**Product**
A small four-rotor camera drone for beginners, with obstacle sensing. It is sold online by a toy brand.

**Who it is for and why**
- First-time flyers aged 14 and up, who want live pictures on a phone.
- They open a parcel, charge the drone and fly. Whatever arrives loose, bent or confusing comes back to us.

**Volume**
- 200,000 a year.

**Flight**
- 9 minutes in the air on a charge.
- At most 150 g ready to fly.
- Full thrust at least 1.5 times its weight.
- Holds height and place by itself indoors.
- Notices a wall on any of its four sides at 0.5 m.
- Flies indoors, and outdoors on calm, dry days.
- Answers our existing 2.4 GHz remote at 100 m. The remote is not part of this job.

**Camera**
- 720p, live to a phone.
- The view can be set before take-off anywhere from level to straight down.
- Takes a 15 N push from a hand.

**Size and handling**
- Travels fully assembled in a carton of 330 × 330 × 175 mm inside, and survives parcel drops from 0.8 m.
- Lands on carpet and short grass: 20 mm free under everything but the landing gear.
- A drifting touchdown, 10 N sideways on one side's landing gear, leaves no bend.
- A blocked rotor must not burn anything out.

**Battery and spares**
- The battery is swapped by hand and cannot go in upside down.
- Charges from any 5 V micro-USB cable within 3.5 hours.
- The buyer can replace a propeller with a small screwdriver.
- Blade guards, sold separately, can be plugged in at each rotor.

**Design reasoning**

## What the limits ask of each rotor

At 150 g the drone weighs 1.47 N, so each rotor carries 0.37 N in hover. I size each for 0.65 N at full power, 2.6 N in all. My mass budget is 135 g, to leave some slack.

The carton sets the span. Rotor axes 153 mm apart with 142 mm propellers sweep a 295 mm square. That leaves 17 mm a side for padding, and 11 mm between neighbouring blades.

## Large slow blades, small fast motors

| Choice | Option | Sized at the limits | Verdict |
|---|---|---|---|
| Rotor drive | 60 mm propeller on the motor's shaft | ideal hover power T^1.5/√(2ρA) = 2.7 W each | over twice the power; 9 minutes is lost |
| | 142 mm propeller on the motor's shaft | 4.4 mN·m ÷ 0.78 mN·m/A = 5.6 A each | far too much for an 8 mm motor |
| | 142 mm propeller, geared | 1.1 W ideal, 1.2 A each | **chosen** |
| Arms | folding | four hinges, with the motor leads through them | the carton takes fixed arms |
| | fixed, moulded with the body | no hinge in the thrust's path | **chosen** |
| Camera tilt | motor | adds a motor, driver and leads | mass is the tightest limit |
| | by hand, held by friction | two rubber rings | **chosen** |

An 11-tooth pinion drives a 61-tooth gear, 5.55 to 1. Module 0.4 puts the motor 14.4 mm inboard of the rotor.

- **Hover:** 4.4 mN·m at 4,200 rpm asks 4.4 ÷ 5.55 ÷ 0.9 = 0.88 mN·m of the motor, or 1.2 A.
- **Full power:** 7.5 mN·m at 5,550 rpm asks 1.5 mN·m, or 2 A. The motor then needs 2.5 V for speed and 0.9 V for its winding, 3.4 V in all.
- **Teeth:** 7.5 mN·m at 12.2 mm radius is 0.6 N, light work for acetal 2.2 mm wide.

## One carrier holds each drive true

Gear centres should not depend on two thin shells meeting. A single moulded carrier therefore holds the motor's socket and a post with two bronze bushes. The 1.97 mm shaft runs in these, and the gear's hub passes the thrust to the lower bush. A nylon sleeve on the shaft's top takes the propeller. With one sleeve for all four, a buyer could fit a propeller of the wrong hand, which can flip the drone at take-off. So the sleeves and hub bores of one hand have two opposite flats, and those of the other have two at a right angle. The wrong propeller stops 5 mm too high, where its screw finds no hole. This costs a second sleeve mould. The carrier sits on a peg and has one screw, so it stays upright while the shells close.

## Eyes above the blades, camera below the belly

Four infrared emitters and one receiver sit in a small turret on top. The emitters' axes run 9 mm above the blades' highest point. Emitters spread round the hull would need four sites and their leads; the turret gathers them on one board with one four-pin plug. Its price is height: 156 mm.

The camera hangs on trunnions 45.3 mm above the floor. A 1.6 mm rubber ring is squeezed into the 1.2 mm gap at each side and holds the angle. Stops in the cheeks end the travel at level and straight down.

## Thin shells and springy legs

The body is two ABS shells with 0.9 mm walls, joined by twelve screws from below. A stepped lip would split that wall into halves too thin to mould well. Instead, short ribs on each shell reach 1.6 mm behind the other's wall.

The skids are polypropylene, light and tough. A drifting touchdown can put the whole 10 N on one foot, and 10 N × 54 mm = 540 N·mm on its leg. A leg 3.1 mm wide from front to back has a section modulus of about 13.6 mm³ there, and would see 40 MPa, against about 30 for the material. The legs are therefore 4.7 mm wide, which gives about 21 mm³ and 26 MPa, and 28 at most a little lower down.

## A pack that cannot go in wrong

The 0.7 Ah cell lives in a closed case that slides in from the rear. Stops in the shell, not the plug, end its travel. A rib under one edge and the latch strike the bay's roof if the pack is upside down. The thumb latch frees it at about 4 N. The charging socket and its board are inside the pack, so a spare charges by itself.

## Materials and processes

At 200,000 a year every rigid plastic piece is injection moulded, with draft and near-even walls.

| Pieces | Material | Process |
|---|---|---|
| Shells, drive carriers, turret, camera case, mount and cheek covers, battery case and lid | ABS | injection moulded |
| Skids, propellers | PP | injection moulded |
| Pinions, gears, power button | acetal | injection moulded |
| Shaft sleeves | PA6 | injection moulded |
| Front light's lens | PC | injection moulded |
| Rotor shafts | stainless steel 420 | headed, hardened, ground |
| Six circuit boards | FR4 | etched; parts soldered on |
| Cell pads, barometer foam and collar | foam | die-cut |

## Bought parts and leads

Bought parts are the 8 × 20 mm motors (two of each hand), bushes, cell, camera module, downward flow sensor, rubber rings, infrared emitters and receiver, power switch, aerial wire, connectors and tapping screws. The flight board carries gyro, barometer and radio.

Two leads per motor lie in two forks along each arm. Four wires loop outside from the camera mount to a belly socket, so the camera unit comes off without opening the body. A flat cable arches from the camera into the mount.

## Assembly and service

1. Snap the belly socket with its lead into the lower shell; build the four drives, with white sleeves for the motors with red and blue leads and black sleeves for the others, and screw them in.
2. Add the flight board, light board, lens and power button; plug in the leads.
3. Plug in the turret's lead, close the shells and screw them from below.
4. Screw on skids and camera unit; snap on the turret.
5. Fit the propellers, each with one cross screw, and slide in the battery.

## Check against the brief

The model that follows still lacks one change named below: lighter mouldings. It holds up the release.

| Target | Verdict |
|---|---|
| 150 g | **Missed on estimate:** the pieces add up to about 157 g, not my 135 g budget. At least 7 g must come out of the mouldings, the shells first; how thin they can go has to be worked out against moulding and parcel drops |
| 9 minutes | To be tested: the motors' 4 × 1.2 A at 2.4 V is about 3.1 A from the 3.7 V cell, some 3.9 A with the electronics; 0.15 h of that takes 0.59 Ah of 0.7. That is at 150 g; at 157 g it is about 4.1 A and 0.62 Ah, which leaves little for age or cold; how much the cell yields at that current down to 3.15 V has to be settled with its maker |
| Thrust 1.5 × weight | To be tested: 1.7 at 157 g on a fresh cell, but about 1.5 at 3.15 V, with nothing in hand until the mouldings are lighter |
| Carton 330 × 330 × 175 mm | Met: 295 × 295 × 156 mm |
| Parcel drops | To be tested; the carton's padding bears on the body, not the turret |
| 20 mm ground clearance | Met: 25 mm at the camera's worst angle |
| 10 N on landing gear | To be tested: with all of it on one foot, 540 N·mm ÷ 21 mm³ = 26 MPa, and 28 at the leg's worst height, against the material's 30; the tenon above it and its socket in the shell still need their own sum |
| 15 N on camera | To be tested: a downward push puts only 19 MPa in the tub's walls (480 N·mm), but each cheek cover hangs on one screw at its front end, and sideways pushes are not worked out; both sums are due before release |
| View, level to straight down | Met: 0 to 90° |
| 720p to phone | Module met; live link to be tested |
| Wall sensing, self-holding, 100 m radio | To be tested |
| Calm, dry use | To be tested in flight; vents and gears are open, so rain and sand are not covered |
| Blocked rotor | To be tested: 7.7 A would flow, so the board limits it to 2 A and stops all motors once a rotor has stood still at that limit for 0.3 s |
| Battery by hand, not upside down | Met: a thumb frees the latch at about 4 N; upside down, the 1.4 mm rib meets a roof only 0.2 mm above the pack |
| 3.5 hour charge | Met by calculation: 0.7 Ah ÷ 0.27 A = 2.6 h, about 3 with the slow finish |
| Propeller change | Met with one screw; a propeller of the wrong hand won't go on, and each spare's bag, not designed yet, must name the two rotors that it fits |
| Blade guards | Sockets provided, 14.8 × 6.5 mm at the mouth and 13.7 mm wide inside; guards to be designed and tested |

The motor plugs are rated at 2 A, exactly what full power draws, so they have no reserve. Before release, either their warming at that current is worked out and measured, or plugs with a higher rating replace them.

design.py (build123d, millimetres) builds the pieces and their assembly, and ends with product, the parts list, where each made piece names the folder of its shop programs. Its other words: bodies: what moves as one, the first standing still; joins: how the copies of a body hold; joints: a tree, each at 0 in the pose drawn; holds_by: the pair that keeps a setting, or hand, or load; stops: copies that meet at the end of a range; couples: gears, screws, belts and cables; cables: drawn only; order: each copy with the way it comes from, and how far; show: about six seconds of the product at work; yearly: how many are made in a year; spec: the ratings, loads, sizes and flows of such a product; drives: what moves each axis; tools: tool points with their payload; balances: it walks, flies, swims or balances. Part 1 of 3:

FILE: design.py
"""KY102 camera quadcopter: moulded clamshell, four geared coreless drives, infrared turret and hand-tilted camera.

The nose points to -y, so the craft's own left is +x. The radio remote is a controller in a case of its own, and is left out.
"""

import functools
import math

from build123d import *


# ---- Airframe. Heights count from the seam between the shells; u runs out along an arm and v across it.
SPACING = 153
ARM = SPACING / math.sqrt(2)
ARM_ANGLES = (-45, -135, 135, 45)  # front left, front right, rear right, rear left
SEAM = 91.8  # above the floor
WALL, RIB, STOUT_WALL = 0.9, 1, 1.1
DRAFT = 1
SEAM_PLAY, SEAM_TAB_H = 0.05, 1.6  # ribs in one half of a case stand proud of its seam, and lie behind the other half's wall
SEAM_STATIONS, SEAM_STAGGER = (0.2, 0.52), 0.02  # a pair of such ribs, one in each shell, at these shares of the way from waist to pod
CORE = 19.5  # half the width of the two arms where they cross; the waist is twice this from the centre
LEAN = 0.002  # the skin narrows by this share for each mm from the seam: its draft
ARM_ROWS = [  # u, half width, height, its fullness, depth, its fullness
    (0, CORE, 23.4, 3, 29.2, 3.2),
    (16, CORE, 23, 3, 29.2, 3.2),
    (28, CORE, 21.5, 3, 27.4, 3),
    (45, 16.3, 18.4, 2.7, 20.9, 2.4),
    (65, 12.9, 13.9, 2.5, 15, 2.1),
    (84, 11.3, 9.7, 2.4, 11.4, 2.6),
    (94, 13, 9.9, 2.4, 11.3, 3.4),
    (101, 15.8, 11.6, 2.5, 11.3, 3.9),
    (ARM, 17.25, 12.3, 2.5, 11.3, 4),
]
COLLAR_R, COLLAR_TOP = 5.3, 17
TOWER_R, TOWER_TOP = 6.3, 23.3
TOWER_SLOT, TOWER_SLOTS = 2.4, ((45, 19.2), (-45, 19.2), (135, 15), (-135, 15))  # width; angle from the arm, and floor
GUARD_W, GUARD_H = 14.8, 6.5  # socket for a propeller guard at each pod's tip
POD_SCREW_R, POD_SCREW_ANGLE = 15.1, 55
ROOT_SCREW_U, ARM_RIB_U = 40, 76  # a screw in the body at each arm's root, and a rib across the lower arm
LEAD_FORKS, LEAD_SLOT = ((ARM_RIB_U, 0, -6.5), (ROOT_SCREW_U, 5.2, -9)), (1.6, 3.6)  # hold the motor leads under the seam: u, v and floor; width and depth
SHELL_SCREW_SEAT = -6  # where the heads bear
POD_VENT_R, POD_SPOKE = (3.8, 11.9), 2.7  # four vents between spokes
POD_FOOT = (2, 21, -13.1)  # width, length and underside of the bar under each pod
SEAT_W, SEAT_L, SEAT_TOP = 36.6, 46, 24.4  # the turret's seat
SPIGOT_W, SPIGOT_L, SPIGOT_R, SPIGOT_H, SPIGOT_DRAFT = 28, 24.4, 2.3, 3.5, 4  # under the turret
CATCH_W, CATCH_X, CATCH_SILL = 4, 14.6, 1.6  # its two barbs: width, reach, and the sill of their windows in the pedestal
SPRUE_AT = (0, -3)  # a stud on the spigot, as high as the key, takes the mould's sprue
TURRET_KEY_X, TURRET_KEY_W, TURRET_KEY_H = -7, 1.6, 5  # behind the spigot; it holds a reversed turret 2 mm clear of its pins' roof
LENS_HALF, LENS_SLANT, LENS_H = 43.3, 1.1, 2.7
LENS_PEG_Y, LENS_EAR_END = -36.3, -34.6  # two ears of the lens sit on pegs
PAD_X, PAD_Y, PAD_W, PAD_L, PAD_Z = 24.8, 4.5, 9.8, 12, -30.1  # two pads on the belly; the left one holds the camera's socket
BELLY_FLANGE, BELLY_NECK, BELLY_BARB = (10.4, 10, 1.3), (8, 3.6), 0.4  # that socket: its flange, the neck that fills its hole, and its barbs

# ---- Thread-forming screws for plastics: diameter, pilot hole, clearance hole, recess for the head, boss
SCREW, PILOT, CLEAR, RECESS, BOSS = 1.7, 1.35, 1.9, 3.5, 3.5
SMALL_SCREW, SMALL_PILOT, SMALL_CLEAR, SMALL_RECESS, SMALL_BOSS = 1.4, 1.1, 1.6, 3, 3
LONG, SHORT, SMALL = 10, 6, 5  # their lengths

# ---- Rotor drive, about the rotor's axis with x outward
MODULE, PINION_TEETH, GEAR_TEETH, SHIFT, BACKLASH = 0.4, 11, 61, 0.3, 0.1
MOTOR_X = -MODULE * (PINION_TEETH + GEAR_TEETH) / 2
MOTOR_D, MOTOR_L, MOTOR_NOSE, MOTOR_SHAFT, MOTOR_SHAFT_OUT = 8, 20, 3, 1, 5  # coreless motor 820
CARRIER_T, CARRIER_PEG_X, CARRIER_SCREW_X, CARRIER_REST_ANGLE, PEG = 1.1, 14.6, -22.6, 24, 1.6
POST_D, POST_TOP = 5.8, 17.8
BUSH_BORE, BUSH_D, BUSH_L, BUSH_PROUD = 2, 4, 2.5, 0.2
END_PLAY = 0.3  # set with a feeler as the sleeve is pressed on
SHAFT_D, SHAFT_FOOT, SHAFT_TOP, KNURL_L = 1.97, -6, 26, 4.5
FOOT_KNURL, TOP_KNURL, KNURL_BITE = 1.98, 1.88, 0.08  # the top one passes through the bushes
MOTOR_GRIP = 0.08
GEAR_Z, GEAR_FACE, PINION_FACE = -4.7, 2.2, 3.4
PINION_BORE, PINION_FLUTE_D, PINION_FLUTE_W = 0.94, 1.16, 0.4  # the shaft crushes four lands between flutes, and hardly stretches the hub
SLEEVE_COLLAR, SLEEVE_D, SLEEVE_FLAT, SLEEVE_FLAT_Z, SLEEVE_TOP = 4.5, 3.9, 1.3, 27.2, 32.5
SLEEVE_KEYS = {-1: (0, 180), 1: (0, 90)}  # angles of the two flats for each hand; a propeller of the other hand stops 5 mm high
HUB_D, HUB_FOOT, HUB_TOP = 7, 20, 39.2
PROP_SCREW_Z, PROP_SCREW_SEAT = 29.8, 2.3
BLADE_ROWS = [  # radius; y and z of the leading edge; y and z of the trailing edge; camber; thickness
    (0, 3.2, 38.1, -3.2, 38.1, 0.4, 1.4),
    (4, 4.2, 39.5, -4.4, 36.6, 0.6, 1.4),
    (9, 6.3, 40.9, -7.2, 34.2, 1, 1.3),
    (21, 7, 40.8, -13, 31, 1.6, 1.1),
    (30, 6.6, 40.5, -11.7, 32.3, 1.4, 1),
    (45, 5.8, 39.9, -9, 34.6, 1, 0.92),
    (63, 4.3, 39.1, -5.8, 36.8, 0.6, 0.85),
    (71, 2.6, 38.7, -0.8, 38.2, 0.1, 0.85),
]
BLADE_EDGE = 0.75  # the thinnest edge that fills
PROP_ANGLES = (53, -35, 15, 122)
PROP_HANDS = (-1, 1, -1, 1)  # 1 turns anticlockwise from above

# ---- Skids, above the floor
SKID_Y, SKID_T, SKID_BEND, SKID_FOOT_Y, SKID_FOOT_H, RUNNER_H = 42.7, 4.7, 9, 36, 2.2, 3.5
SKID_INNER = [(39.1, 69.3), (42, 54), (45.1, 33), (47.2, 11), (47.6, 0)]  # x and z
SKID_OUTER = [(47.3, 69.3), (48, 54), (49.9, 33), (51.4, 11), (51.3, 0)]
LEG_POCKETS, LEG_POCKET_W, LEG_POCKET_DEPTHS = (22, 40, 58), 1.5, (6.4, 4.7, 3.5, 2.9, 2.5)  # the legs are channels, open inward: middles of the pockets, and their depth along SKID_INNER
SKID_TOP, SKID_KEY_X, SKID_KEY_TOP = 70.5, 43.2, 73.1
SOCKET_X, SOCKET_L, SOCKET_W = 38.9, 17.2, 10
SKID_SCREW_X, SKID_SCREW_Z, SUNK_HEAD = 35, 69.35, 3.1
TENON_X, TENON_W, TENON_T, TENON_H, TENON_PLAY = 42.55, 7.3, 2.9, 10, 0.2  # carries a leg's bending into the shell

# ---- Battery, flight board and light board, from the seam
PACK_W, PACK_L, PACK_H, PACK_Y, PACK_Z = 28, 60, 10.8, -12, -22.4
PACK_WALL, PACK_RIM, PACK_GRIP = 1, PACK_H - WALL, 1.5
CELL_W, CELL_L, CELL_T, CELL_Y = 25, 42, 8, 15  # a cell 802540 with its protection board
FOAM_T, FOAM_X = 1.2, 8.6  # two soft strips, squeezed by 0.3, hold the cell to the lid and let it swell
CLIP_X, CLIP_W, CLIP_FACE, CLIP_TIP, CLIP_CATCH, CLIP_BARB = 9, 3.4, 1.15, 1.2, 2.6, 0.5
POWER_PLUG_W, POWER_PLUG_L, POWER_PLUG_H, POWER_PITCH, POWER_Z = 8, 5, 5, 4, 5.6
PACK_KEY_X, PACK_KEY_H = 12.6, 1.4  # a rib under one edge; upside down, it and the latch strike the bay's roof
# The latch hangs under the closed floor, which stops it after 1.9 mm. 1.2 mm at the thumb's ridge lifts the barb free, with 3 to 4 N and 0.8% strain
TONGUE_W, TONGUE_T, TONGUE_GAP, TONGUE_ROOT, TONGUE_END = 10, 1.7, 1.75, 31, 52.4
BARB_Y, BARB_H, RIDGE_Y, RIDGE_H = 44.4, 0.75, 51, 2.4
CHARGER_W, CHARGER_FRONT, CHARGER_REAR, CHARGER_Z, CHARGER_NOTCH = 25.6, 3, 13.7, 1.7, (10.8, 7.4)  # the charge board; the notch's width and end
CHARGER_LEADS, CHARGER_LEAD_PITCH, CHARGE_LAMP, CHARGER_POSTS = (0.4, 12), 2, (-7.2, 4.6), ((-11.4, 12.4), (5.4, 12.4))
USB_W, USB_L, USB_H, USB_X, USB_Y = 7.5, 5, 2.5, PACK_W / 2 - 0.6, 8.35  # micro-USB B socket, with its mouth in the pack's side wall
TAIL_END, BAY_PLAY, BAY_ROOF, BAY_LEDGE = 34.5, 0.25, PACK_Z + PACK_H + 0.2, 3
CHANNEL_W, CHANNEL_Z = TONGUE_W + 2 * BAY_PLAY, PACK_Z - TONGUE_GAP - TONGUE_T - 0.15  # in the bay's floor, for the latch
BOARD_T, BOARD_Z = 0.8, PACK_Z + PACK_H + 0.3
BOARD_W, BOARD_FRONT, BOARD_REAR = 37.4, -17.6, 23.4
BOARD_HOLES = [(x, y) for x in (-16.2, 16.2) for y in (-14.6, 20.4)]
BOARD_HOLE = 2
MOTOR_PORTS = ((15.9, -7.4), (-15.9, -7.4), (-15.9, 13.2), (15.9, 13.2))
CAMERA_PORT, TURRET_PORT, LIGHT_PORT, POWER_PORT = (15.9, 2.9), (-15.9, 2.9), (-9, -15), (0, -14.7)
MOTOR_JACK = (2, 2, 5.9, 4.5, 6, 0.75)  # JST PH: ways, pitch, length, width, height, hole in the board
SIGNAL_JACK = (4, 1.25, 6.8, 3.2, 4.2, 0.5)  # Molex PicoBlade
LIGHT_JACK = (2, 1.25, 4.3, 3.2, 4.2, 0.5)
AERIAL_AT, BAROMETER_AT, LEAD_HOLE, POWER_HOLE = (11.8, 8), (-11.6, 7.8), 0.6, 1.7
AERIAL_L, AERIAL_D, AERIAL_RISE, AERIAL_BEND, AERIAL_FORK_X = 29, 1, 7, 3, 32
BAROMETER, BAROMETER_PAD, BAROMETER_FOAM = (2.5, 2), (5.2, 5), 1.5
KEY_Y, KEY_D, KEY_TRAVEL, KEY_GRIP, SWITCH_H, PLUNGER_D = 18.6, 5, 0.25, 0.09, 5, 3.5
KEY_GUIDE = SEAT_TOP - 3
KEY_FLANGE_D, KEY_FLANGE_Z, KEY_FOOT = 6.2, KEY_GUIDE - 1.1, BOARD_Z + BOARD_T + SWITCH_H - 1
STRIP_L, STRIP_H, STRIP_T, STRIP_Y, STRIP_Z, STRIP_RIB_X = 58, 7, 0.8, -32.5, -2.4, 10
STRIP_LEADS, STRIP_LEAD_PITCH = (-20, 0.6), 2

# ---- Turret
FOOT_W, FOOT_L, FOOT_FRONT_H, FOOT_REAR_H = 30.6, 27, 6.3, 8.8
NECK_W, NECK_L, NECK_H, NECK_CHAMFER = 22.4, 20, 16, 2
HEAD_W, HEAD_L, HEAD_H, HEAD_R = 27.7, 24.4, 19.4, 4.8
HEAD_RIM, HEAD_RIM_H, EYE_D, DOME_D, DOME_TOP = 1.7, 0.6, 5.6, 5.3, 13.9
HEAD_SCREWS = ((5.3, -4.6), (-5.3, 4.6))
SENSOR_W, SENSOR_L, SENSOR_Z = 24.4, 21.6, -5  # the infrared board
EMITTER_D, EMITTER_L, EMITTER_BEND, LEG_PITCH, LEG_HOLE = 3, 5.2, 1.6, 2.54, 0.8
SHROUD_W, SHROUD_L = 10.4, 7.4  # inside the wall that keeps the emitters' light from the receiver
SEAT_BOARD_W, SEAT_BOARD_L, SEAT_BOARD_LEADS, SEAT_SCREW_X = 18.4, 6.8, -2.6, 7.2  # carries the turret's socket under the spigot's roof
HEADER_AT, HEADER_PITCH, HEADER_PIN, HEADER_SOCKET, HEADER_WAY, HEADER_TAIL = (1.4, 2.9), 2, 0.5, (8, 2, 4.3), 0.75, 2.8  # 2 mm pin header

# ---- Camera. The mount is drawn about the tilt axis; the case too, with z along its line of sight and y up
PIVOT_Y, PIVOT_Z, TILT = -29.7, 45.3, 30
CASE_W, CASE_H, CASE_FRONT, CASE_BACK, CASE_R, CASE_CUT = 29.4, 24.4, 16.2, 12.2, 3.6, 6.6
EYE_AT, DUMMY_AT, HOOD_DEPTH = (0.2, -3.2), (3.2, 7.2), 3.2
HOODS = [  # mouth and floor of the two hollows in the face
    ([(-11.2, -0.8), (-8, 2.9), (12.4, 2.9), (12.4, -9.6), (-7.2, -9.6), (-11.2, -5.4)], [(-4.2, -0.6), (-2.6, 1.3), (4.6, 1.3), (4.6, -7.6), (-2.8, -7.6), (-4.2, -6)]),
    ([(-7.4, 4), (12.4, 4), (12.4, 10.3), (-4.4, 10.3)], [(0, 5.3), (6.4, 5.3), (6.4, 9.2), (0.6, 9.2)]),
]
BEZEL, BEZEL_DEPTH = [(-11.9, -0.6), (-4.7, 10.7), (13.1, 10.7), (13.1, -10.3), (-7.5, -10.3), (-11.9, -5.7)], 0.35  # the shallow step round both hollows
CASE_SCREWS = ((-9.2, 6.8), (9.2, -6.8))
TRUNNION_D, TRUNNION_END, LUG_X, LUG_R, LUG_T, RING_CORD = 7, 21.3, 17.5, 5.9, 3, 1.6
CHEEK_X, CHEEK_STEPS = 15.9, ((21.4, 10.8), (23.1, 8.75), (24.5, 5.85))  # inner face; outer face and radius of each step
CHEEK_SCREW_X, CHEEK_SCREW_Y, CHEEK_SCREW_SEAT = 18.7, 8.3, 1.2
TUB_W, TUB_FRONT, TUB_REAR, TUB_FLOOR, TUB_TOP, ARM_HEEL = 34, 16.2, 46, 8.2, 17, 11.6  # the mount's tub and arms
MOUNT_SCREWS = ((-11.5, 32), (11.5, 32))
WIFI_W, WIFI_FRONT, WIFI_REAR, WIFI_Z = 30, 18, 44.2, 13.2
FLOW_Y, FLOW_PITCH = 38, 1.2  # the downward optical-flow sensor and its lands
LEAD_X, LEAD_Y = 12.6, 24  # where the four leads are soldered
LEAD_WAY, LEAD_WAY_Y, LEAD_BEND = (3.2, 7.2), LEAD_Y + 0.5, 3.5  # they and their plug leave by a slot in the tub's floor, since its side walls carry the arms; their bend's radius
FLEX_X, FLEX_W = -1.6, 8  # the flat cable: 16 ways at 0.5 mm
MODULE_SIDE, MODULE_BARREL, MODULE_NOSE, MODULE_STEPS = 8, 6.5, 4.6, (1.2, 1.6, 2.2)  # lengths of nose, barrel and body

BOTTOM = (Align.CENTER, Align.CENTER, Align.MIN)


# ---------------------------------------------------------------- Features that many pieces share

def lean(height, angle=DRAFT):
    return abs(height) * math.tan(math.radians(angle))


def pin(x, y, root, tip, d, draft=0.5):
    """A boss, peg or core pin along z: d across at its tip, and wider toward its root."""
    plane = Plane((x, y, tip), x_dir=(1, 0, 0), z_dir=(0, 0, root - tip))
    if not draft:
        return Solid.make_cylinder(d / 2, abs(root - tip), plane)
    return Solid.make_cone(d / 2, d / 2 + lean(root - tip, draft), abs(root - tip), plane)


def funnel(x, y, z, way, d, size=0.3):
    """The lead-in at the mouth z of a hole that runs on along way."""
    return Solid.make_cone(d / 2 + size, d / 2 - 0.1, size + 0.1, Plane((x, y, z), x_dir=(1, 0, 0), z_dir=(0, 0, way)))


def slab(x, y, root, tip, w, l, r=0, draft=0.5, edge=0):
    """A rib, pad or pocket along z: w by l at its tip, with corners r and a rounded edge there, and wider toward its root."""
    more = lean(root - tip, draft)
    with BuildPart() as block:
        with BuildSketch(Plane((x, y, root), x_dir=(1, 0, 0), z_dir=(0, 0, tip - root))):
            RectangleRounded(w + 2 * more, l + 2 * more, r + more) if r else Rectangle(w + 2 * more, l + 2 * more)
        extrude(amount=abs(tip - root), taper=draft)
        if edge:
            fillet(block.edges().group_by(Axis.Z)[-1 if tip > root else 0], edge)
    return block.part


def on_arms(*shapes):
    """Copies on all four arms of what is drawn on the arm along +x."""
    return [shape.rotate(Axis.Z, angle) for angle in ARM_ANGLES for shape in shapes]


def seam_ribs(form, wall, root, places):
    """Ribs on the walls of one half of a case. They stand proud of its seam on z = 0, and lie behind the other half's walls. form gives a half by its side and an inset"""
    side = math.copysign(1, root)
    with BuildPart() as ribs:
        add([slab(x, y, root, -side * SEAM_TAB_H, *((3, STOUT_WALL) if abs(x) > abs(y) else (STOUT_WALL, 3))) for x, y in places])
        add(form(side, WALL / 2) + form(-side, wall + SEAM_PLAY), mode=Mode.INTERSECT)
    return ribs.solids()


def curve(rows, x, column):
    """The value at x on a smooth curve through one column of the rows, which never overshoots them."""
    xs, ys = [row[0] for row in rows], [row[column] for row in rows]
    x = min(abs(x), xs[-1])
    k = max(i for i in range(len(xs) - 1) if xs[i] <= x)
    rates = [0, *((ys[i + 1] - ys[i]) / (xs[i + 1] - xs[i]) for i in range(len(xs) - 1)), 0]
    start, end = (2 * p * q / (p + q) if p * q > 0 else 0 for p, q in (rates[k:k + 2], rates[k + 1:k + 3]))
    step = xs[k + 1] - xs[k]
    t = (x - xs[k]) / step
    return ys[k] + t * t * (3 - 2 * t) * (ys[k + 1] - ys[k]) + t * (1 - t) * step * ((1 - t) * start - t * end)


# ---------------------------------------------------------------- The skin: side 1 is above the seam and -1 below it

def fullness(u, v, z, side):
    """1 on the skin and less inside: each section is a superellipse, and two crossing arms blend into one another."""
    high, power = (curve(ARM_ROWS, math.hypot(u, v), column - side) for column in (3, 4))
    across = abs(u * v) / (math.hypot(curve(ARM_ROWS, u, 1) * u, CORE * v) or 1) * (1 + LEAN * z * side)
    return (across ** power + abs(z / high) ** power) ** (1 / power)


def rim(u):
    """The seam's outline beside the arm along +x, from the waist outward."""
    return Vector(u, curve(ARM_ROWS, u, 1) / math.sqrt(1 - (CORE / u) ** 2))


def skin_point(station, angle, side, inset):
    """On the section at station (0 the waist, 1 the pod's axis), from the rim (angle 0) to the arm's ridge."""
    waist = CORE * math.sqrt(2)
    edge = rim(waist + station * (ARM - waist))
    foot = Vector(edge.X - waist * (1 - station) ** 2, 0)
    way = (edge - foot) * math.cos(angle) + Vector(0, 0, side * curve(ARM_ROWS, foot.X, 3 - side) * math.sin(angle))
    reach = 1
    for _ in range(20):
        reach /= fullness(*(foot + way * reach), side) ** 0.8
    point = foot + way * reach
    out = Vector(*(fullness(*(point + d), side) - fullness(*(point - d), side) for d in (Vector(1e-4, 0, 0), Vector(0, 1e-4, 0), Vector(0, 0, 1e-4))))
    return point - Vector(out.X * min(1, 30 * (1 - station)), out.Y, out.Z * min(1, 4 * angle)).normalized() * inset


@functools.cache
def skin(side, inset):
    """Half the body as one solid, inset from the outside: a loft along each flank of each arm, and a revolve round each pod."""
    stations, spans, lines = 26, 20, []
    for angle in (k / spans * math.pi / 2 for k in range(spans + 1)):
        points = [skin_point(k / stations, angle, side, inset) for k in range(stations + 1)]
        first, last = (skin_point(k / stations, angle, side, inset) for k in (0.01, stations - 0.01))
        lines.append(Edge.make_spline(points, [(first - points[0]) * 100, (points[-1] - last) * 100], parameters=list(range(stations + 1)), scale=False))
    flank = Shell.make_loft([Wire([line]) for line in lines]).face()
    pod = Face.revolve(flank.edges().sort_by(Axis.X)[-1], -180, Axis((ARM, 0, 0), (0, 0, 1)))
    faces = on_arms(flank, flank.mirror(Plane.XZ), pod)
    seam = Wire([edge for face in faces for edge in face.edges() if abs((edge @ 0.5).Z) < 1e-3])
    return Solid(Shell([*faces, Face(seam)]))


POD_SCREWS = [(ARM + POD_SCREW_R * math.cos(math.radians(POD_SCREW_ANGLE)), s * POD_SCREW_R * math.sin(math.radians(POD_SCREW_ANGLE))) for s in (-1, 1)]
SHELL_SCREWS = [*POD_SCREWS, (ROOT_SCREW_U, 0)]
BOSS_END = PIVOT_Z + WIFI_Z + BOARD_T - SEAM  # the belly's bosses bear on the WiFi board
SEAT_BOARD_TOP = SEAT_TOP + SPIGOT_H - HEADER_SOCKET[2]
SEAT_SCREWS = [(HEADER_AT[0] + s * SEAT_SCREW_X, HEADER_AT[1]) for s in (-1, 1)]
SKID_SOCKETS = [(sx, sy * SKID_Y) for sx in (-1, 1) for sy in (-1, 1)]


def pod_web(angle, root, tip, width):
    """Joins a boss near the pod's wall to that wall."""
    return Pos(ARM, 0) * Rot(0, 0, angle) * slab(POD_SCREW_R + 2, 0, root, tip, 4, width)


def seam_band(z, outer, inner, reach):
    """A strip along the front of the seam, between two insets, out to reach along each arm."""
    waist, count = CORE * math.sqrt(2), 8
    edges = []
    for inset in (outer, inner):
        side = [skin_point(k / count * (reach - waist) / (ARM - waist), 0, 1, inset).rotate(Axis.Z, -135) for k in range(count + 1)]
        edges.append(Edge.make_spline([(p.X, p.Y, z) for p in side[::-1]] + [(-p.X, p.Y, z) for p in side[1:]]))
    return Face(Wire([*edges, *(Edge.make_line(edges[0] @ t, edges[1] @ t) for t in (0, 1))]))


def shell_ribs(side, proud):
    """The ribs along one shell's seam, or their proud ends, which have a lead-in. They stand on the flanks and the tail."""
    root, tip, face = side * 20, -side * SEAM_TAB_H, WALL + SEAM_PLAY + 0.1
    with BuildPart() as rib:
        with BuildSketch(Plane.XZ):
            outline = [(face - 0.1, 0), (face, tip / 2), (face + 0.3, tip), (face + 1.3, tip)] if proud else [(-1, 0), (-1, root), (face + 1.6, root)]
            Polygon(*outline, (face + 1.33, 0), align=None)
        extrude(amount=1, both=True)
        add(slab(0, 0, root, tip, 10, WALL), mode=Mode.INTERSECT)
    places = []
    for station in SEAM_STATIONS:
        at, inside = (skin_point(station + side * SEAM_STAGGER, 0, 1, inset) for inset in (0, 1))
        places += [Location(Plane((at.X, s * at.Y, 0), x_dir=(inside.X - at.X, s * (inside.Y - at.Y), 0), z_dir=(0, 0, 1))) for s in (-1, 1)]
    ribs = on_arms(*(place * rib.part for place in places))
    return [rib for rib in ribs if rib.center().Y > -abs(rib.center().X)]


# ---------------------------------------------------------------- Upper shell

def motor_tower(inset):
    """The tower over the motor, the collar round the shaft's post, and the bridge between them."""
    base, slope = 5, 2
    with BuildPart() as tower:
        with BuildSketch(Plane.XY.offset(base)):
            with Locations((ARM, 0)):
                SlotCenterPoint((MOTOR_X / 2, 0), (0, 0), 2 * (COLLAR_R - inset + lean(COLLAR_TOP - base, slope)))
        extrude(amount=COLLAR_TOP - inset - base, taper=slope)
        fillet(tower.edges().group_by(Axis.Z)[-1], 1.2 - inset)
        add(pin(ARM + MOTOR_X, 0, base, TOWER_TOP - inset, 2 * (TOWER_R - inset), slope))
        fillet(tower.edges().group_by(Axis.Z)[-1], 1.4 - inset)
    return tower.part


@functools.cache
def upper_form(inset):
    with BuildPart() as form:
        add(skin(1, inset))
        add([*on_arms(motor_tower(inset)), slab(0, 0, 12, SEAT_TOP - inset, SEAT_W - 2 * inset, SEAT_L - 2 * inset, 6 - inset, 4, 1.8 - inset)])
        add(slab(0, 0, 20, SEAT_TOP + SPIGOT_H - inset, SPIGOT_W - 2 * inset, SPIGOT_L - 2 * inset, SPIGOT_R - inset, SPIGOT_DRAFT, 0 if inset else 0.5))
    return form.part


def tower_slots():
    slots = []
    for angle, floor in TOWER_SLOTS:
        with BuildPart() as slot:
            with BuildSketch(Plane.YZ.offset(TOWER_R - 1.7)):
                with Locations((0, floor + 6)):
                    SlotOverall(12, TOWER_SLOT, rotation=90)
            extrude(amount=3)
        slots.append(Pos(ARM + MOTOR_X, 0) * Rot(0, 0, angle) * slot.part)
    return on_arms(*slots)


def lens_window(play=0):
    with BuildPart() as window:
        with BuildSketch(Plane.XZ.offset(30)):
            half = LENS_HALF - play
            Polygon((-half - LENS_SLANT, -LENS_H), (half + LENS_SLANT, -LENS_H), (half - LENS_SLANT, LENS_H - play), (-half + LENS_SLANT, LENS_H - play), align=None)
        extrude(amount=38)
    return window.part


def seam_notches():
    """The light's window and the four guard sockets, all open toward the seam."""
    return [lens_window(), *on_arms(slab(ARM + 16, 0, -1, GUARD_H, 9, GUARD_W, 0, 1.5))]


def on_spigot(*profile):
    """A profile in x and in height above the seat, as wide as a barb, on both sides of the spigot."""
    prism = Solid.extrude(Face(Wire.make_polygon([(x, -CATCH_W / 2, SEAT_TOP + z) for x, z in profile])), (0, CATCH_W, 0))
    return [prism, prism.rotate(Axis.Z, 180)]


def barb_windows():
    """Under each barb, so that the mould's core reaches it; the barb's underside is a ramp of 45 degrees, which lets go."""
    return on_spigot((CATCH_X - 2, -2), (CATCH_X, -2), (CATCH_X, CATCH_SILL + 0.4), (CATCH_X - 0.7, CATCH_SILL - 0.3), (CATCH_X - 2, CATCH_SILL - 0.3))


def turret_key(play=0):
    """Stands behind the spigot, in a notch of the pedestal; from the seat's level"""
    return slab(TURRET_KEY_X, FOOT_L / 2 - 0.9, -0.3, TURRET_KEY_H + play, TURRET_KEY_W + 2 * play, 1.8 + 4 * play, 0, 2)


def key_guides():
    """Four ribs that lead the power button's head into its guide as the shells close."""
    near, far, mouth = KEY_FLANGE_D / 2 + 0.3, KEY_FLANGE_D / 2 + 2.4, KEY_FLANGE_Z - 3
    with BuildPart() as rib:
        with BuildSketch(Plane.XZ):
            Polygon((near, SEAT_TOP), (near + 0.05, KEY_FLANGE_Z), (far - 0.5, mouth), (far, mouth), (far + 0.1, SEAT_TOP), align=None)
        extrude(amount=1, both=True)
        add(slab(far, 0, SEAT_TOP, mouth, 2 * far, WALL), mode=Mode.INTERSECT)
    return [Pos(0, KEY_Y) * Rot(0, 0, angle) * rib.part for angle in ARM_ANGLES]


def upper_fittings():
    """Bosses, ribs that keep the motors and the light board down, the power key's guide and the posts for the seat board"""
    with BuildPart() as arm:
        add([pin(u, v, 22, 0, SMALL_BOSS) for u, v in SHELL_SCREWS])
        add([pod_web(s * POD_SCREW_ANGLE, 10, 0, SMALL_BOSS - 0.4) for s in (-1, 1)])
        add(slab(ROOT_SCREW_U, 0, 22, 15, WALL, 9))
    return [
        *on_arms(*arm.solids(), *(slab(ARM + MOTOR_X, s * 4.4, TOWER_TOP, MOTOR_L + 0.3, RIB, 3) for s in (-1, 1))),
        *(slab(s * STRIP_RIB_X, STRIP_Y - 4, 22, STRIP_Z + STRIP_H + 0.1, WALL, 10) for s in (-1, 1)),
        pin(0, KEY_Y, SEAT_TOP, KEY_GUIDE, KEY_D + 2.2), *key_guides(), *shell_ribs(1, False),
        *(pin(x, y, SEAT_TOP + SPIGOT_H, SEAT_BOARD_TOP, SMALL_BOSS) for x, y in SEAT_SCREWS),
    ]


def make_upper_shell():
    with BuildPart() as fittings:
        add(upper_fittings())
        add(upper_form(WALL / 2), mode=Mode.INTERSECT)
    with BuildPart() as shell:
        add(upper_form(0))
        add(upper_form(WALL), mode=Mode.SUBTRACT)
        add([fittings.part, *shell_ribs(1, True), Pos(0, 0, SEAT_TOP) * turret_key(), pin(*SPRUE_AT, SEAT_TOP + SPIGOT_H - 0.2, SEAT_TOP + TURRET_KEY_H, 3.2, 3)])
        add(on_arms(pin(ARM + MOTOR_X, 0, TOWER_TOP - 0.2, TOWER_TOP + 0.7, 1.7, 15)))
        add(on_spigot((CATCH_X - 1, CATCH_SILL - 0.5), (CATCH_X - 0.02, CATCH_SILL - 0.5), (CATCH_X - 0.02, CATCH_SILL + 0.6), (CATCH_X - 1, SPIGOT_H - 0.1)))  # the turret's barbs
        add([*tower_slots(), *seam_notches(), *barb_windows()], mode=Mode.SUBTRACT)
        add([
            *on_arms(pin(ARM, 0, COLLAR_TOP + 1, COLLAR_TOP - 2, POST_D + 0.2, 0), *(pin(u, v, -1, LONG + SHELL_SCREW_SEAT + 0.6, SMALL_PILOT, 0) for u, v in SHELL_SCREWS)),
            pin(0, KEY_Y, SEAT_TOP + 1, KEY_GUIDE - 1, KEY_D + 0.3, 0),
            slab(*HEADER_AT, SEAT_TOP, SEAT_TOP + SPIGOT_H, HEADER_SOCKET[0] + 0.1, HEADER_SOCKET[1] + 0.1, 0, 8),  # leads the turret's socket in from below
            *(pin(x, y, SEAT_BOARD_TOP - 1, SEAT_TOP + SPIGOT_H + 1, SMALL_PILOT, 0) for x, y in SEAT_SCREWS),
        ], mode=Mode.SUBTRACT)
        add(on_arms(funnel(ARM, 0, COLLAR_TOP - WALL, 1, POST_D + 0.2, 0.2), *(funnel(u, v, 0, 1, SMALL_PILOT) for u, v in SHELL_SCREWS)), mode=Mode.SUBTRACT)
        add([funnel(0, KEY_Y, KEY_GUIDE, 1, KEY_D + 0.3, 0.3), *(funnel(x, y, SEAT_BOARD_TOP, 1, SMALL_PILOT) for x, y in SEAT_SCREWS)], mode=Mode.SUBTRACT)
    return shell.part


# ---------------------------------------------------------------- Lower shell

def skid_socket(inset):
    """The stepped pad for one leg, on the +x side."""
    with BuildPart() as socket:
        add(slab(SOCKET_X, 0, -10, SKID_TOP - SEAM + inset, SOCKET_L - 2 * inset, SOCKET_W - 2 * inset, SOCKET_W / 2 - 0.4 - inset, 2.5))
        add(slab(SKID_KEY_X - 0.1 - inset + 5, 0, -30, SKID_KEY_TOP - SEAM + inset, 10, 20, 0, 0), mode=Mode.SUBTRACT)
    return socket.part


@functools.cache
def lower_form(inset):
    bay = PACK_W + 2 * (BAY_PLAY + RIB - inset)
    with BuildPart() as form:
        add(skin(-1, inset))
        add([
            *(Pos(0, y) * Rot(0, 0, 90 - 90 * s) * skid_socket(inset) for s, y in SKID_SOCKETS),
            *(slab(s * PAD_X, PAD_Y, -16, PAD_Z + inset, PAD_W - 2 * inset, PAD_L - 2 * inset, 1.6 - inset, 2) for s in (-1, 1)),
            slab(0, TAIL_END - 8, -9, PACK_Z - WALL + inset, bay, 16 - 2 * inset, 0, DRAFT),  # the battery bay's tail
            slab(0, TAIL_END - 8, PACK_Z, CHANNEL_Z - WALL + inset, CHANNEL_W + 2 * (WALL - inset), 15.8 - 2 * inset, 0, DRAFT),  # and its channel for the latch
        ])
    return form.part


def bay_mouth():
    return [slab(0, TAIL_END + 4.5, PACK_Z, BAY_ROOF, PACK_W - BAY_LEDGE, 12, 0, 0), slab(0, TAIL_END + 4.5, PACK_Z + 1, CHANNEL_Z, CHANNEL_W + 0.06, 12, 0, DRAFT)]


def bay_slots():
    """Under each ledge of the bay's roof, for the steel that forms it."""
    return [slab(s * (PACK_W / 2 + BAY_PLAY - BAY_LEDGE / 2 - 0.05), BOARD_REAR + 12.1, -30, BAY_ROOF, BAY_LEDGE + 0.1, 24) for s in (-1, 1)]


def bay_fittings():
    """Two rails that end in the pack's front stops, side guides, and walls with ledges that roof the bay from its mouth to the flight board"""
    rail, side, post = CHANNEL_W / 2 + 0.6, PACK_W / 2 + BAY_PLAY + WALL / 2, BOARD_HOLES[-1][1]
    return [shape for s in (-1, 1) for shape in (
        slab(s * rail, (PACK_Y + TAIL_END - 3) / 2, -31, PACK_Z, WALL, TAIL_END - 3 - PACK_Y),
        slab(s * rail, PACK_Y - 4, -31, PACK_Z + 4.5, RIB + 0.2, 8),
        slab(s * side, BOARD_HOLES[0][1] + 8, -31, PACK_Z + 1.5, WALL, 16),
        slab(s * (side + 0.05), post + 12, -31, BOARD_Z, RIB, 25),
        slab(s * (side - BAY_LEDGE / 2 + 0.05), BOARD_REAR + 12.3, BAY_ROOF, BAY_ROOF + RIB, BAY_LEDGE + WALL, 24),
    )]


def lower_fittings():
    """Screw wells, ribs, forks for the leads and the aerial, rests for the carriers, posts for the flight board and the lens, and the skids' mortises"""
    (_, _, rib_floor), (_, fork_v, fork_floor) = LEAD_FORKS
    with BuildPart() as arm:
        for u, v in SHELL_SCREWS:
            add([pin(u, v, -26, SHELL_SCREW_SEAT + WALL, SMALL_RECESS + 2 * WALL), pin(u, v, -7, 0, SMALL_CLEAR + 2 * RIB)])
        add([pod_web(s * POD_SCREW_ANGLE, -10, 0, SMALL_BOSS - 0.2) for s in (-1, 1)])
        add([pod_web(0, -12, -CARRIER_T, 2.4), *(pod_web(s * CARRIER_REST_ANGLE, -12, -CARRIER_T, WALL) for s in (-1, 1))])
        add([pin(ARM + CARRIER_PEG_X, 0, -13, -CARRIER_T, 2.8), pin(ARM + CARRIER_SCREW_X, 0, -13, -CARRIER_T, SMALL_BOSS)])
        add([slab(ARM_RIB_U, 0, -17, -7, WALL, 30), slab(ARM_RIB_U, 0, -7.1, rib_floor + LEAD_SLOT[1], WALL - 0.1, 5)])
        add(slab(ROOT_SCREW_U, fork_v - 0.7, -26, fork_floor + LEAD_SLOT[1], WALL, 5.4))
    return [
        *on_arms(*arm.solids()),
        *(pin(x, y, -31, BOARD_Z, SMALL_BOSS) for x, y in BOARD_HOLES),
        *bay_fittings(), *shell_ribs(-1, False),
        *(slab(s * TENON_X, y, -23, SKID_TOP + TENON_H - SEAM, TENON_W + TENON_PLAY + 2 * WALL, TENON_T + TENON_PLAY + 2 * WALL, 0.8) for s, y in SKID_SOCKETS),
        *(shape for s in (-1, 1) for shape in (slab(s * STRIP_RIB_X, STRIP_Y - 4, -28, 0, WALL, 11), pin(s * STRIP_RIB_X, LENS_PEG_Y, -20, 0, 2))),
        *(pin(s * SKID_SCREW_X, y, -23, SKID_TOP - SEAM + 6.4, BOSS) for s, y in SKID_SOCKETS),
        *(pin(x, PIVOT_Y + y, -31, BOSS_END + 5.7, BOSS) for x, y in MOUNT_SCREWS),
        slab(AERIAL_FORK_X, AERIAL_AT[1], -24, BOARD_Z + BOARD_T + AERIAL_RISE + 2, RIB, 3.4),
    ]


def fork_slots():
    """Where the motor leads and the aerial are pushed in"""
    width, depth = LEAD_SLOT
    return [
        *on_arms(*(slab(u, v, floor + depth + 1, floor, 3, width, 0, DRAFT) for u, v, floor in LEAD_FORKS)),
        slab(AERIAL_FORK_X, AERIAL_AT[1], 0, BOARD_Z + BOARD_T + AERIAL_RISE - AERIAL_D / 2, 3, AERIAL_D - 0.08, 0, 4),
    ]


def lower_lugs():
    """What stands proud: pegs for the carriers and the lens, the light board's forks, pod feet, and the camera mount's bosses and pads."""
    width, length, underside = POD_FOOT
    front, rear = LENS_EAR_END + 0.2, STRIP_Y + 1.4
    return [
        *on_arms(
            pin(ARM + CARRIER_PEG_X, 0, -CARRIER_T - 0.2, 0, PEG - 0.1, 2),
            pin(ARM, 0, -10.7, underside, 4.6, 3),
            *(slab(ARM, s * (length / 4 + 0.8), -10.6, underside + 0.2, width, length / 2 - 1.6, 0.8, 3) for s in (-1, 1)),
        ),
        *(shape for s in (-1, 1) for shape in (slab(s * STRIP_RIB_X, (front + rear) / 2, -0.2, 2.4, WALL - 0.1, rear - front), pin(s * STRIP_RIB_X, LENS_PEG_Y, -0.2, 2.4, PEG - 0.3, 3))),
        *(pin(x, PIVOT_Y + y, -28.5, BOSS_END, BOSS) for x, y in MOUNT_SCREWS),
        *(slab(x, PIVOT_Y + y, -28.5, PIVOT_Z + TUB_TOP - SEAM, 2.4, 2.4, 0, 3) for x in (-13, 13) for y in (TUB_FRONT + RIB, TUB_REAR - RIB)),  # the tub's rim bears on these
        pin(0, 0, -28.8, BOSS_END, 2.6, 2),  # takes the mould's sprue, and ends level with the bosses
    ]


def pod_vents():
    with BuildPart() as vents:
        with BuildSketch(Plane((ARM, 0, -14))) as sectors:
            Circle(POD_VENT_R[1])
            Circle(POD_VENT_R[0], mode=Mode.SUBTRACT)
            for angle in (0, 90):
                Rectangle(3 * POD_VENT_R[1], POD_SPOKE, angle, mode=Mode.SUBTRACT)
            fillet(sectors.vertices(), 0.8)
        extrude(amount=6)
    return vents.solids()


def lower_openings():
    """Screw wells, vents and holes that open to the outside."""
    return [
        *on_arms(*pod_vents(), pin(ARM, 0, -14, -8, 2.6, 0), *(pin(u, v, -26, SHELL_SCREW_SEAT, SMALL_RECESS) for u, v in SHELL_SCREWS)),
        *(pin(s * SKID_SCREW_X, y, -24, SKID_TOP - SEAM + 5.5, PILOT, 0) for s, y in SKID_SOCKETS),
        *(slab(s * TENON_X, y, -24, SKID_TOP + TENON_H + 1 - SEAM, TENON_W + TENON_PLAY, TENON_T + TENON_PLAY) for s, y in SKID_SOCKETS),
        *(pin(x, PIVOT_Y + y, BOSS_END - 1, BOSS_END + 4.8, PILOT, 0) for x, y in MOUNT_SCREWS),
        slab(PAD_X, PAD_Y, PAD_Z - 1, PAD_Z + WALL + 0.2, BELLY_NECK[1] + 0.1, BELLY_NECK[0] + 0.1, 0, 0),  # passes the plug of the socket's finished lead
        slab(0, PACK_Y + BARB_Y - 1.5, CHANNEL_Z - 2, CHANNEL_Z + 0.5, TONGUE_W - 1.6, 3.4, 0, 0),  # the battery's barb drops in here
        *bay_slots(),
    ]


def make_lower_shell():
    with BuildPart() as fittings:
        add(lower_fittings())
        add(lower_form(WALL / 2), mode=Mode.INTERSECT)
    with BuildPart() as shell:
        add(lower_form(0))
        add([lower_form(WALL), *bay_mouth()], mode=Mode.SUBTRACT)
        add(fittings.part)
        add(on_arms(pin(ARM, 0, -14, -8, 2, 0)), mode=Mode.SUBTRACT)
        add([*lower_lugs(), *shell_ribs(-1, True)])
        add(lower_openings(), mode=Mode.SUBTRACT)
        add([
            *on_arms(*(pin(u, v, 1, SHELL_SCREW_SEAT - 0.1, SMALL_CLEAR) for u, v in SHELL_SCREWS)),
            *on_arms(pin(ARM + CARRIER_SCREW_X, 0, 0, -SMALL - 0.6, SMALL_PILOT, 0), funnel(ARM + CARRIER_SCREW_X, 0, -CARRIER_T, -1, SMALL_PILOT)),
            *fork_slots(),
            *(pin(x, y, BOARD_Z + 1, BOARD_Z - SMALL, SMALL_PILOT, 0) for x, y in BOARD_HOLES),
            *(funnel(x, y, BOARD_Z, -1, SMALL_PILOT) for x, y in BOARD_HOLES),
            *(slab(s * STRIP_RIB_X, STRIP_Y - STRIP_T / 2, 3, STRIP_Z + 1.2, 3, STRIP_T + 0.1) for s in (-1, 1)),
        ], mode=Mode.SUBTRACT)
    return shell.part


# ---------------------------------------------------------------- Front light and power key

def make_light_lens():
    with BuildPart() as lens:
        loft([seam_band(0, 0.05, 1.7, 76), seam_band(LENS_H, 0.3, 1.65, 76)], ruled=True)
        add(lens_window(0.1), mode=Mode.INTERSECT)
        loft([seam_band(0, 1.3, 2.5, 71), seam_band(LENS_H + 0.8, 1.45, 2.45, 71)], ruled=True)  # flange behind the wall
        for x in (-STRIP_RIB_X, STRIP_RIB_X):  # ears
            add(slab(x, LENS_EAR_END - 2, 0, 1.2, 3.6, 4, 0.4, DRAFT))
            add([pin(x, LENS_PEG_Y, -1, 2, PEG, 0), funnel(x, LENS_PEG_Y, 0, 1, PEG, 0.2)], mode=Mode.SUBTRACT)
    return lens.part


def make_light_board():
    with BuildPart() as board:
        with BuildSketch():
            RectangleRounded(STRIP_L, STRIP_H, 1)
            with Locations(*[(s * STRIP_RIB_X, -STRIP_H / 2) for s in (-1, 1)]):
                RectangleRounded(1.4, 2.4, 0.5, mode=Mode.SUBTRACT)
            with Locations(STRIP_LEADS), GridLocations(STRIP_LEAD_PITCH, 1, 2, 1):
                Circle(LEAD_HOLE / 2, mode=Mode.SUBTRACT)
        extrude(amount=STRIP_T)
    return board.part


def make_power_button():
    """A long cap on the switch's 3.5 mm plunger. Its flange, 0.6 under the guide, only keeps it captive; on the seat behind the turret"""
    top, head, flange, stem, cup = SEAT_TOP + 0.7, KEY_D / 2 - 0.05, KEY_FLANGE_D / 2, 1.3, PLUNGER_D / 2 + RIB
    with BuildPart() as button:
        with BuildSketch(Plane.XZ):
            Polygon((0, KEY_FOOT), (cup, KEY_FOOT), (cup, KEY_FOOT + 1.6), (stem, KEY_FOOT + 2.4), (stem, KEY_FLANGE_Z - 0.9), (flange, KEY_FLANGE_Z - 0.5), (flange, KEY_FLANGE_Z + 0.45),
                    (head, KEY_FLANGE_Z + 0.5), (head, top - 0.5), (head - 0.5, top), (0, top), align=None)
        revolve(axis=Axis.Z)
        with BuildSketch(Plane.XY.offset(KEY_FOOT)):  # the plunger crushes four narrow lands
            Circle(PLUNGER_D / 2 + 0.12)
            with PolarLocations(PLUNGER_D / 2, 4):
                Rectangle(1, 0.5, mode=Mode.SUBTRACT)
            Circle((PLUNGER_D - KEY_GRIP) / 2)
        extrude(amount=1, mode=Mode.SUBTRACT)
        add(funnel(0, 0, KEY_FOOT, 1, PLUNGER_D - KEY_GRIP, 0.2), mode=Mode.SUBTRACT)
    return button.part

# ---------------------------------------------------------------- Rotor drive

def make_drive_carrier():
    """A split socket grips half the length of an 8 mm can, and the post takes two 4 mm bushes."""
    tip, tail, bore = CARRIER_PEG_X, CARRIER_SCREW_X, MOTOR_D - MOTOR_GRIP
    socket_d, socket_h, grip, guard_back = MOTOR_D + 2 * RIB + 0.15, MOTOR_L / 2, 2.6, 8.5
    with BuildPart() as carrier:
        with BuildSketch(Plane.XY.offset(-CARRIER_T)):
            with Locations((guard_back + 5, 0)):
                Rectangle(10.2, GUARD_W + 1.4)
            Circle(tip + 1.7, mode=Mode.INTERSECT)
            SlotCenterPoint(((tail + guard_back) / 2, 0), (tail, 0), 4)
            Circle(POST_D / 2 + 0.6)
            with Locations((MOTOR_X, 0)):
                Circle(socket_d / 2 + 0.25)
        extrude(amount=CARRIER_T, taper=2)
        add([pin(0, 0, 0, POST_TOP, POST_D, 0.7), pin(MOTOR_X, 0, 0, socket_h, socket_d, 0.7)])
        add([slab(-0.5, 0, 0, COLLAR_TOP - WALL, 9, RIB), slab(MOTOR_X / 2, 0, 0, 6, 7, RIB + 0.1), slab(guard_back - 2.2, 0, 0, 4, 5, RIB + 0.2)])  # the fin's top bears on the upper shell
        add(slab(guard_back + RIB / 2, 0, 0, GUARD_H - 0.2, RIB, GUARD_W + 1))  # the guard socket's walls
        add([slab(guard_back + 1.7, s * GUARD_W / 2, 0, GUARD_H - 0.2, 3.4, RIB) for s in (-1, 1)])
        add([pin(MOTOR_X, 0, grip, 0, bore, 0), pin(MOTOR_X, 0, socket_h, grip, bore, 0.8), pin(MOTOR_X, 0, 1, -2, 5.8, 2)], mode=Mode.SUBTRACT)
        add([pin(MOTOR_X + rib.position.X, rib.position.Y, grip + 0.4, socket_h - 0.1, 0.8, 0) for rib in PolarLocations(bore / 2 + 0.4, 3)])  # crush ribs, where the bore widens for draft
        add(funnel(MOTOR_X, 0, socket_h, -1, bore, 0.35), mode=Mode.SUBTRACT)
        add(slab(MOTOR_X - socket_d / 2, 0, socket_h + 1, 2, 4, 3.4, 0, DRAFT), mode=Mode.SUBTRACT)  # splits the socket, and passes the leads
        add(pin(0, 0, POST_TOP, -CARRIER_T, 3, 0.55), mode=Mode.SUBTRACT)
        for mouth, way in ((POST_TOP, -1), (-CARRIER_T, 1)):
            add([pin(0, 0, mouth, mouth + way * (BUSH_L - BUSH_PROUD), BUSH_D - 0.04, 0), funnel(0, 0, mouth, way, BUSH_D - 0.04, 0.2)], mode=Mode.SUBTRACT)
        add([pin(tip, 0, 1, -2, PEG + 0.1, 0), pin(tail, 0, 1, -2, SMALL_CLEAR, 0)], mode=Mode.SUBTRACT)
    return carrier.part


def tooth_outline(teeth, shift, addendum):
    """Involute teeth of 20 degrees, the first on +x."""
    pressure = math.radians(20)
    pitch = MODULE * teeth / 2
    base, tip, root = pitch * math.cos(pressure), pitch + MODULE * (addendum + shift), pitch - MODULE * (1.25 - shift)
    thick = MODULE * (math.pi / 2 + 2 * shift * math.tan(pressure)) - BACKLASH / 2
    involute = lambda a: math.tan(a) - a
    half = lambda r: thick / (2 * pitch) + involute(pressure) - involute(math.acos(min(base / r, 1)))
    radii = (max(base, root), (max(base, root) + tip) / 2, tip)
    at = lambda r, k, side: (r * math.cos(2 * math.pi * k / teeth + side * half(r)), r * math.sin(2 * math.pi * k / teeth + side * half(r)))
    edges = []
    for k in range(teeth):
        edges += [Edge.make_three_point_arc(*(at(r, k, side) for r in radii)) for side in (-1, 1)]
        edges += [Edge.make_line(at(tip, k, -1), at(tip, k, 1)), Edge.make_line(at(root, k, 1), at(root, k + 1, -1))]
        if root < base:
            edges += [Edge.make_line(at(root, k, side), at(base, k, side)) for side in (-1, 1)]
    return Face(Wire(edges))


def make_spur_gear():
    hub_top = -CARRIER_T - BUSH_PROUD - END_PLAY / 2
    web = GEAR_Z + (GEAR_FACE - WALL) / 2
    with BuildPart() as gear:
        with BuildSketch(Plane.XY.offset(GEAR_Z)):
            add(tooth_outline(GEAR_TEETH, -SHIFT, 1))
        extrude(amount=GEAR_FACE)
        add([pin(0, 0, GEAR_Z - 1, web, 20.6, 3), pin(0, 0, 0, web + WALL, 20.6, 3)], mode=Mode.SUBTRACT)
        add([pin(0, 0, web + 0.1, SHAFT_FOOT, 4, DRAFT), pin(0, 0, web + 0.1, hub_top, 4, DRAFT)])
        with PolarLocations(6.3, 5):
            Hole(3)
        Hole((FOOT_KNURL - KNURL_BITE) / 2)
        add(funnel(0, 0, hub_top, -1, FOOT_KNURL - KNURL_BITE, 0.2), mode=Mode.SUBTRACT)
    return gear.part


def make_pinion():
    with BuildPart() as pinion:
        with BuildSketch():
            add(tooth_outline(PINION_TEETH, SHIFT, 0.85))
        extrude(amount=PINION_FACE)
        with BuildSketch():
            Circle(PINION_BORE / 2)
            SlotOverall(PINION_FLUTE_D, PINION_FLUTE_W)
            SlotOverall(PINION_FLUTE_D, PINION_FLUTE_W, rotation=90)
        extrude(amount=PINION_FACE, mode=Mode.SUBTRACT)
        add(funnel(0, 0, PINION_FACE, -1, PINION_BORE, 0.25), mode=Mode.SUBTRACT)
    return pinion.part


def shaft_profile(stock=0):
    """Radius and height, from foot to top; stock is left on the journal for grinding."""
    length, foot, top, journal = SHAFT_TOP - SHAFT_FOOT, FOOT_KNURL / 2, TOP_KNURL / 2, SHAFT_D / 2 + stock
    return [(0, 0), (foot - 0.2, 0), (foot, 0.2), (foot, KNURL_L - 0.1), (journal, KNURL_L), (journal, length - KNURL_L - 0.2), (top, length - KNURL_L), (top, length - 0.2), (top - 0.2, length), (0, length)]


def make_rotor_shaft():
    """Knurled at both ends, for the gear and the sleeve; the knurls are drawn smooth, at their crests"""
    with BuildPart() as shaft:
        with BuildSketch(Plane.XZ):
            Polygon(*shaft_profile(), align=None)
        revolve(axis=Axis.Z)
    return shaft.part


def cross_hole(d, start, end):
    return Solid.make_cylinder(d / 2, end - start, Plane((0, start, PROP_SCREW_Z), z_dir=(0, 1, 0)))


def sleeve_flats(hand, root, tip, play=0):
    """What the two flats of one hand take off a sleeve, or with play, off the core of the bore that fits it."""
    return [slab(0, SLEEVE_FLAT + 2 + play, root, tip, 6, 4).rotate(Axis.Z, angle) for angle in SLEEVE_KEYS[hand]]


def shaft_sleeve(hand):
    foot = POST_TOP + BUSH_PROUD + END_PLAY / 2
    with BuildPart() as sleeve:
        add(pin(0, 0, HUB_FOOT, SLEEVE_TOP, SLEEVE_D - 0.2))
        chamfer(sleeve.edges().group_by(Axis.Z)[-1], 0.3)
        add(pin(0, 0, foot, HUB_FOOT, SLEEVE_COLLAR, 0))
        add(sleeve_flats(hand, SLEEVE_TOP + 1, SLEEVE_FLAT_Z), mode=Mode.SUBTRACT)
        add([pin(0, 0, foot, SHAFT_TOP + 0.5, TOP_KNURL - KNURL_BITE, 0), pin(0, 0, foot, SHAFT_TOP - KNURL_L + 0.4, SHAFT_D + 0.06, 0)], mode=Mode.SUBTRACT)
        add([funnel(0, 0, foot, 1, SHAFT_D + 0.06, 0.2), cross_hole(SMALL_PILOT, -3, 3)], mode=Mode.SUBTRACT)
    return sleeve.part


def make_shaft_sleeve_a():
    return shaft_sleeve(-1)


def make_shaft_sleeve_b():
    return shaft_sleeve(1)


def blade_stations(hand):
    """From tip to tip: five points along the camber line, from -y to +y, and the thickness."""
    radius, count = BLADE_ROWS[-1][0], 16
    for x in (radius * k / count for k in range(-count, count + 1)):
        y_lead, z_lead, y_trail, z_trail, camber, thick = (curve(BLADE_ROWS, x, column) for column in range(1, 7))
        way = hand if x >= 0 else -hand
        line = [Vector(x, way * (y_trail + t * (y_lead - y_trail)), z_trail + t * (z_lead - z_trail) + 4 * camber * t * (1 - t)) for t in (0, 0.25, 0.5, 0.75, 1)]
        yield line[::way], thick


def propeller(hand):
    sections = []
    for line, thick in blade_stations(hand):
        depths = (BLADE_EDGE, 0.9 * thick, thick, 0.9 * thick, BLADE_EDGE)
        top, under = (Edge.make_spline([p + Vector(0, 0, s * d / 2) for p, d in zip(line, depths)], parameters=list(range(5))) for s in (1, -1))
        sections.append(Face(Wire([top, Edge.make_line(top @ 1, under @ 1), under, Edge.make_line(under @ 0, top @ 0)])))
    with BuildPart() as hub:
        add([pin(0, 0, HUB_TOP, HUB_FOOT + 1.8, HUB_D - 0.2), pin(0, 0, HUB_FOOT + 2, HUB_FOOT, HUB_D - 0.6)])
        fillet(hub.edges().group_by(Axis.Z)[-1], 0.8)
    with BuildPart() as bore:  # takes the flats of its own hand's sleeve only
        add(pin(0, 0, HUB_FOOT, HUB_TOP - 1.6, SLEEVE_D - 0.2))
        add(sleeve_flats(hand, HUB_TOP, SLEEVE_FLAT_Z + 0.2, 0.05), mode=Mode.SUBTRACT)
    with BuildPart() as prop:
        loft(sections)
        add(hub.part)
        add([bore.part, cross_hole(SMALL_CLEAR, -5, 5), cross_hole(SMALL_RECESS, PROP_SCREW_SEAT, 5)], mode=Mode.SUBTRACT)
    return prop.part


def make_propeller_a():
    return propeller(-1)


def make_propeller_b():
    return propeller(1)


# ---------------------------------------------------------------- Skid, drawn on the +x side

def runner_pockets():
    """A row of pockets in the runner's inner face."""
    with BuildPart() as pockets:
        with BuildSketch(Plane.YZ.offset(SKID_INNER[-1][0] - 1)):
            with Locations((0, SKID_FOOT_H + RUNNER_H / 2 - 0.2)), GridLocations(11, 1, 6, 1):
                Rectangle(9.8, 1.1)
        extrude(amount=2, taper=DRAFT)
    return pockets.part


def leg_pockets():
    """Three pockets down each leg's inner face."""
    with BuildPart() as reach:
        with BuildSketch(Plane.XZ):
            with BuildLine():
                floor = Spline(*((x + depth, z) for (x, z), depth in zip(SKID_INNER, LEG_POCKET_DEPTHS)))
                Polyline(floor @ 0, (SKID_SCREW_X, SKID_INNER[0][1]), (SKID_SCREW_X, 0), floor @ 1)
            make_face()
        extrude(amount=2 * SKID_Y, both=True)
    with BuildPart() as pockets:
        with BuildSketch(Plane.YZ.offset(SKID_INNER[0][0] - 1)):
            with Locations(*[(s * SKID_Y, z) for s in (-1, 1) for z in LEG_POCKETS]):
                Rectangle(LEG_POCKET_W + 2 * lean(10, 0.6), LEG_POCKETS[1] - LEG_POCKETS[0] - 1)
        extrude(amount=14, taper=0.6)
        add(reach.part, mode=Mode.INTERSECT)
    return pockets.part


def countersinks():
    """For the two screws, whose heads lie flush"""
    return [funnel(SKID_SCREW_X, s * SKID_Y, SKID_SCREW_Z - 0.2, 1, CLEAR, (SUNK_HEAD - CLEAR) / 2 + 0.2) for s in (-1, 1)]


def make_skid():
    top, start = SKID_INNER[0][1], SKID_INNER[0][0] - 1
    with BuildPart() as loop:
        with BuildSketch(Plane.YZ.offset(start)):
            with Locations((0, SKID_FOOT_H - 0.2)):
                RectangleRounded(2 * SKID_Y + SKID_T + 0.3, 2 * top, SKID_BEND, align=(Align.CENTER, Align.MIN))
            with Locations((0, SKID_FOOT_H + RUNNER_H - 0.2)):
                RectangleRounded(2 * SKID_Y - SKID_T - 0.3, 2 * top - 8, SKID_BEND - 2.4, align=(Align.CENTER, Align.MIN), mode=Mode.SUBTRACT)
            with Locations(*[(s * SKID_FOOT_Y, -lean(SKID_INNER[-1][0] - start)) for s in (-1, 1)]):
                Rectangle(4, SKID_FOOT_H + 1, align=(Align.CENTER, Align.MIN))
            with Locations((0, top + 1)):
                Rectangle(4 * SKID_Y, 2 * top, align=(Align.CENTER, Align.MIN), mode=Mode.SUBTRACT)
        extrude(amount=15, taper=DRAFT)
    with BuildPart() as heads:
        with BuildSketch(Plane.XY.offset(top - 1)):
            with Locations(*[(SOCKET_X, s * SKID_Y) for s in (-1, 1)]):
                Ellipse(SOCKET_L / 2 - 0.1, SOCKET_W / 2 - 0.2)
        extrude(amount=6)
        with BuildSketch(Plane.XZ):
            Polygon((SOCKET_X - 9, top + 0.1), (SOCKET_X, top - 0.1), (SOCKET_X + 9, top + 0.1), (SOCKET_X + 9, SKID_KEY_TOP), (SKID_KEY_X, SKID_KEY_TOP), (SKID_KEY_X, SKID_TOP), (SOCKET_X - 9, SKID_TOP), align=None)
        extrude(amount=2 * SKID_Y, both=True, mode=Mode.INTERSECT)
    with BuildPart() as skid:
        with BuildSketch(Plane.XZ):
            with BuildLine():
                inner, outer = Spline(*SKID_INNER), Spline(*SKID_OUTER)
                Polyline(inner @ 0, inner @ 0 + (0, 0.6), outer @ 0 + (-0.4, 0.6), outer @ 0)
                Polyline(inner @ 1, inner @ 1 - (0, 1), outer @ 1 - (0, 1), outer @ 1)
            make_face()
        extrude(amount=2 * SKID_Y, both=True)
        add(loop.part, mode=Mode.INTERSECT)
        add(heads.part)
        add([runner_pockets(), leg_pockets()], mode=Mode.SUBTRACT)
        add([slab(TENON_X, s * SKID_Y, SKID_TOP - 0.1, SKID_TOP + TENON_H, TENON_W, TENON_T, 0.6, edge=0.5) for s in (-1, 1)])
        add([*countersinks(), *(pin(SKID_SCREW_X, s * SKID_Y, SKID_TOP + 1, top - 1, CLEAR, 0) for s in (-1, 1))], mode=Mode.SUBTRACT)
    return skid.part


# ---------------------------------------------------------------- Battery pack, drawn from the middle of its lower front edge

def at_clips(shape):
    """Copies for the lid's four clips of what is drawn at the front wall's middle."""
    return [Pos(x, y) * Rot(0, 0, angle) * shape for x in (-CLIP_X, CLIP_X) for y, angle in ((0, 0), (PACK_L, 180))]
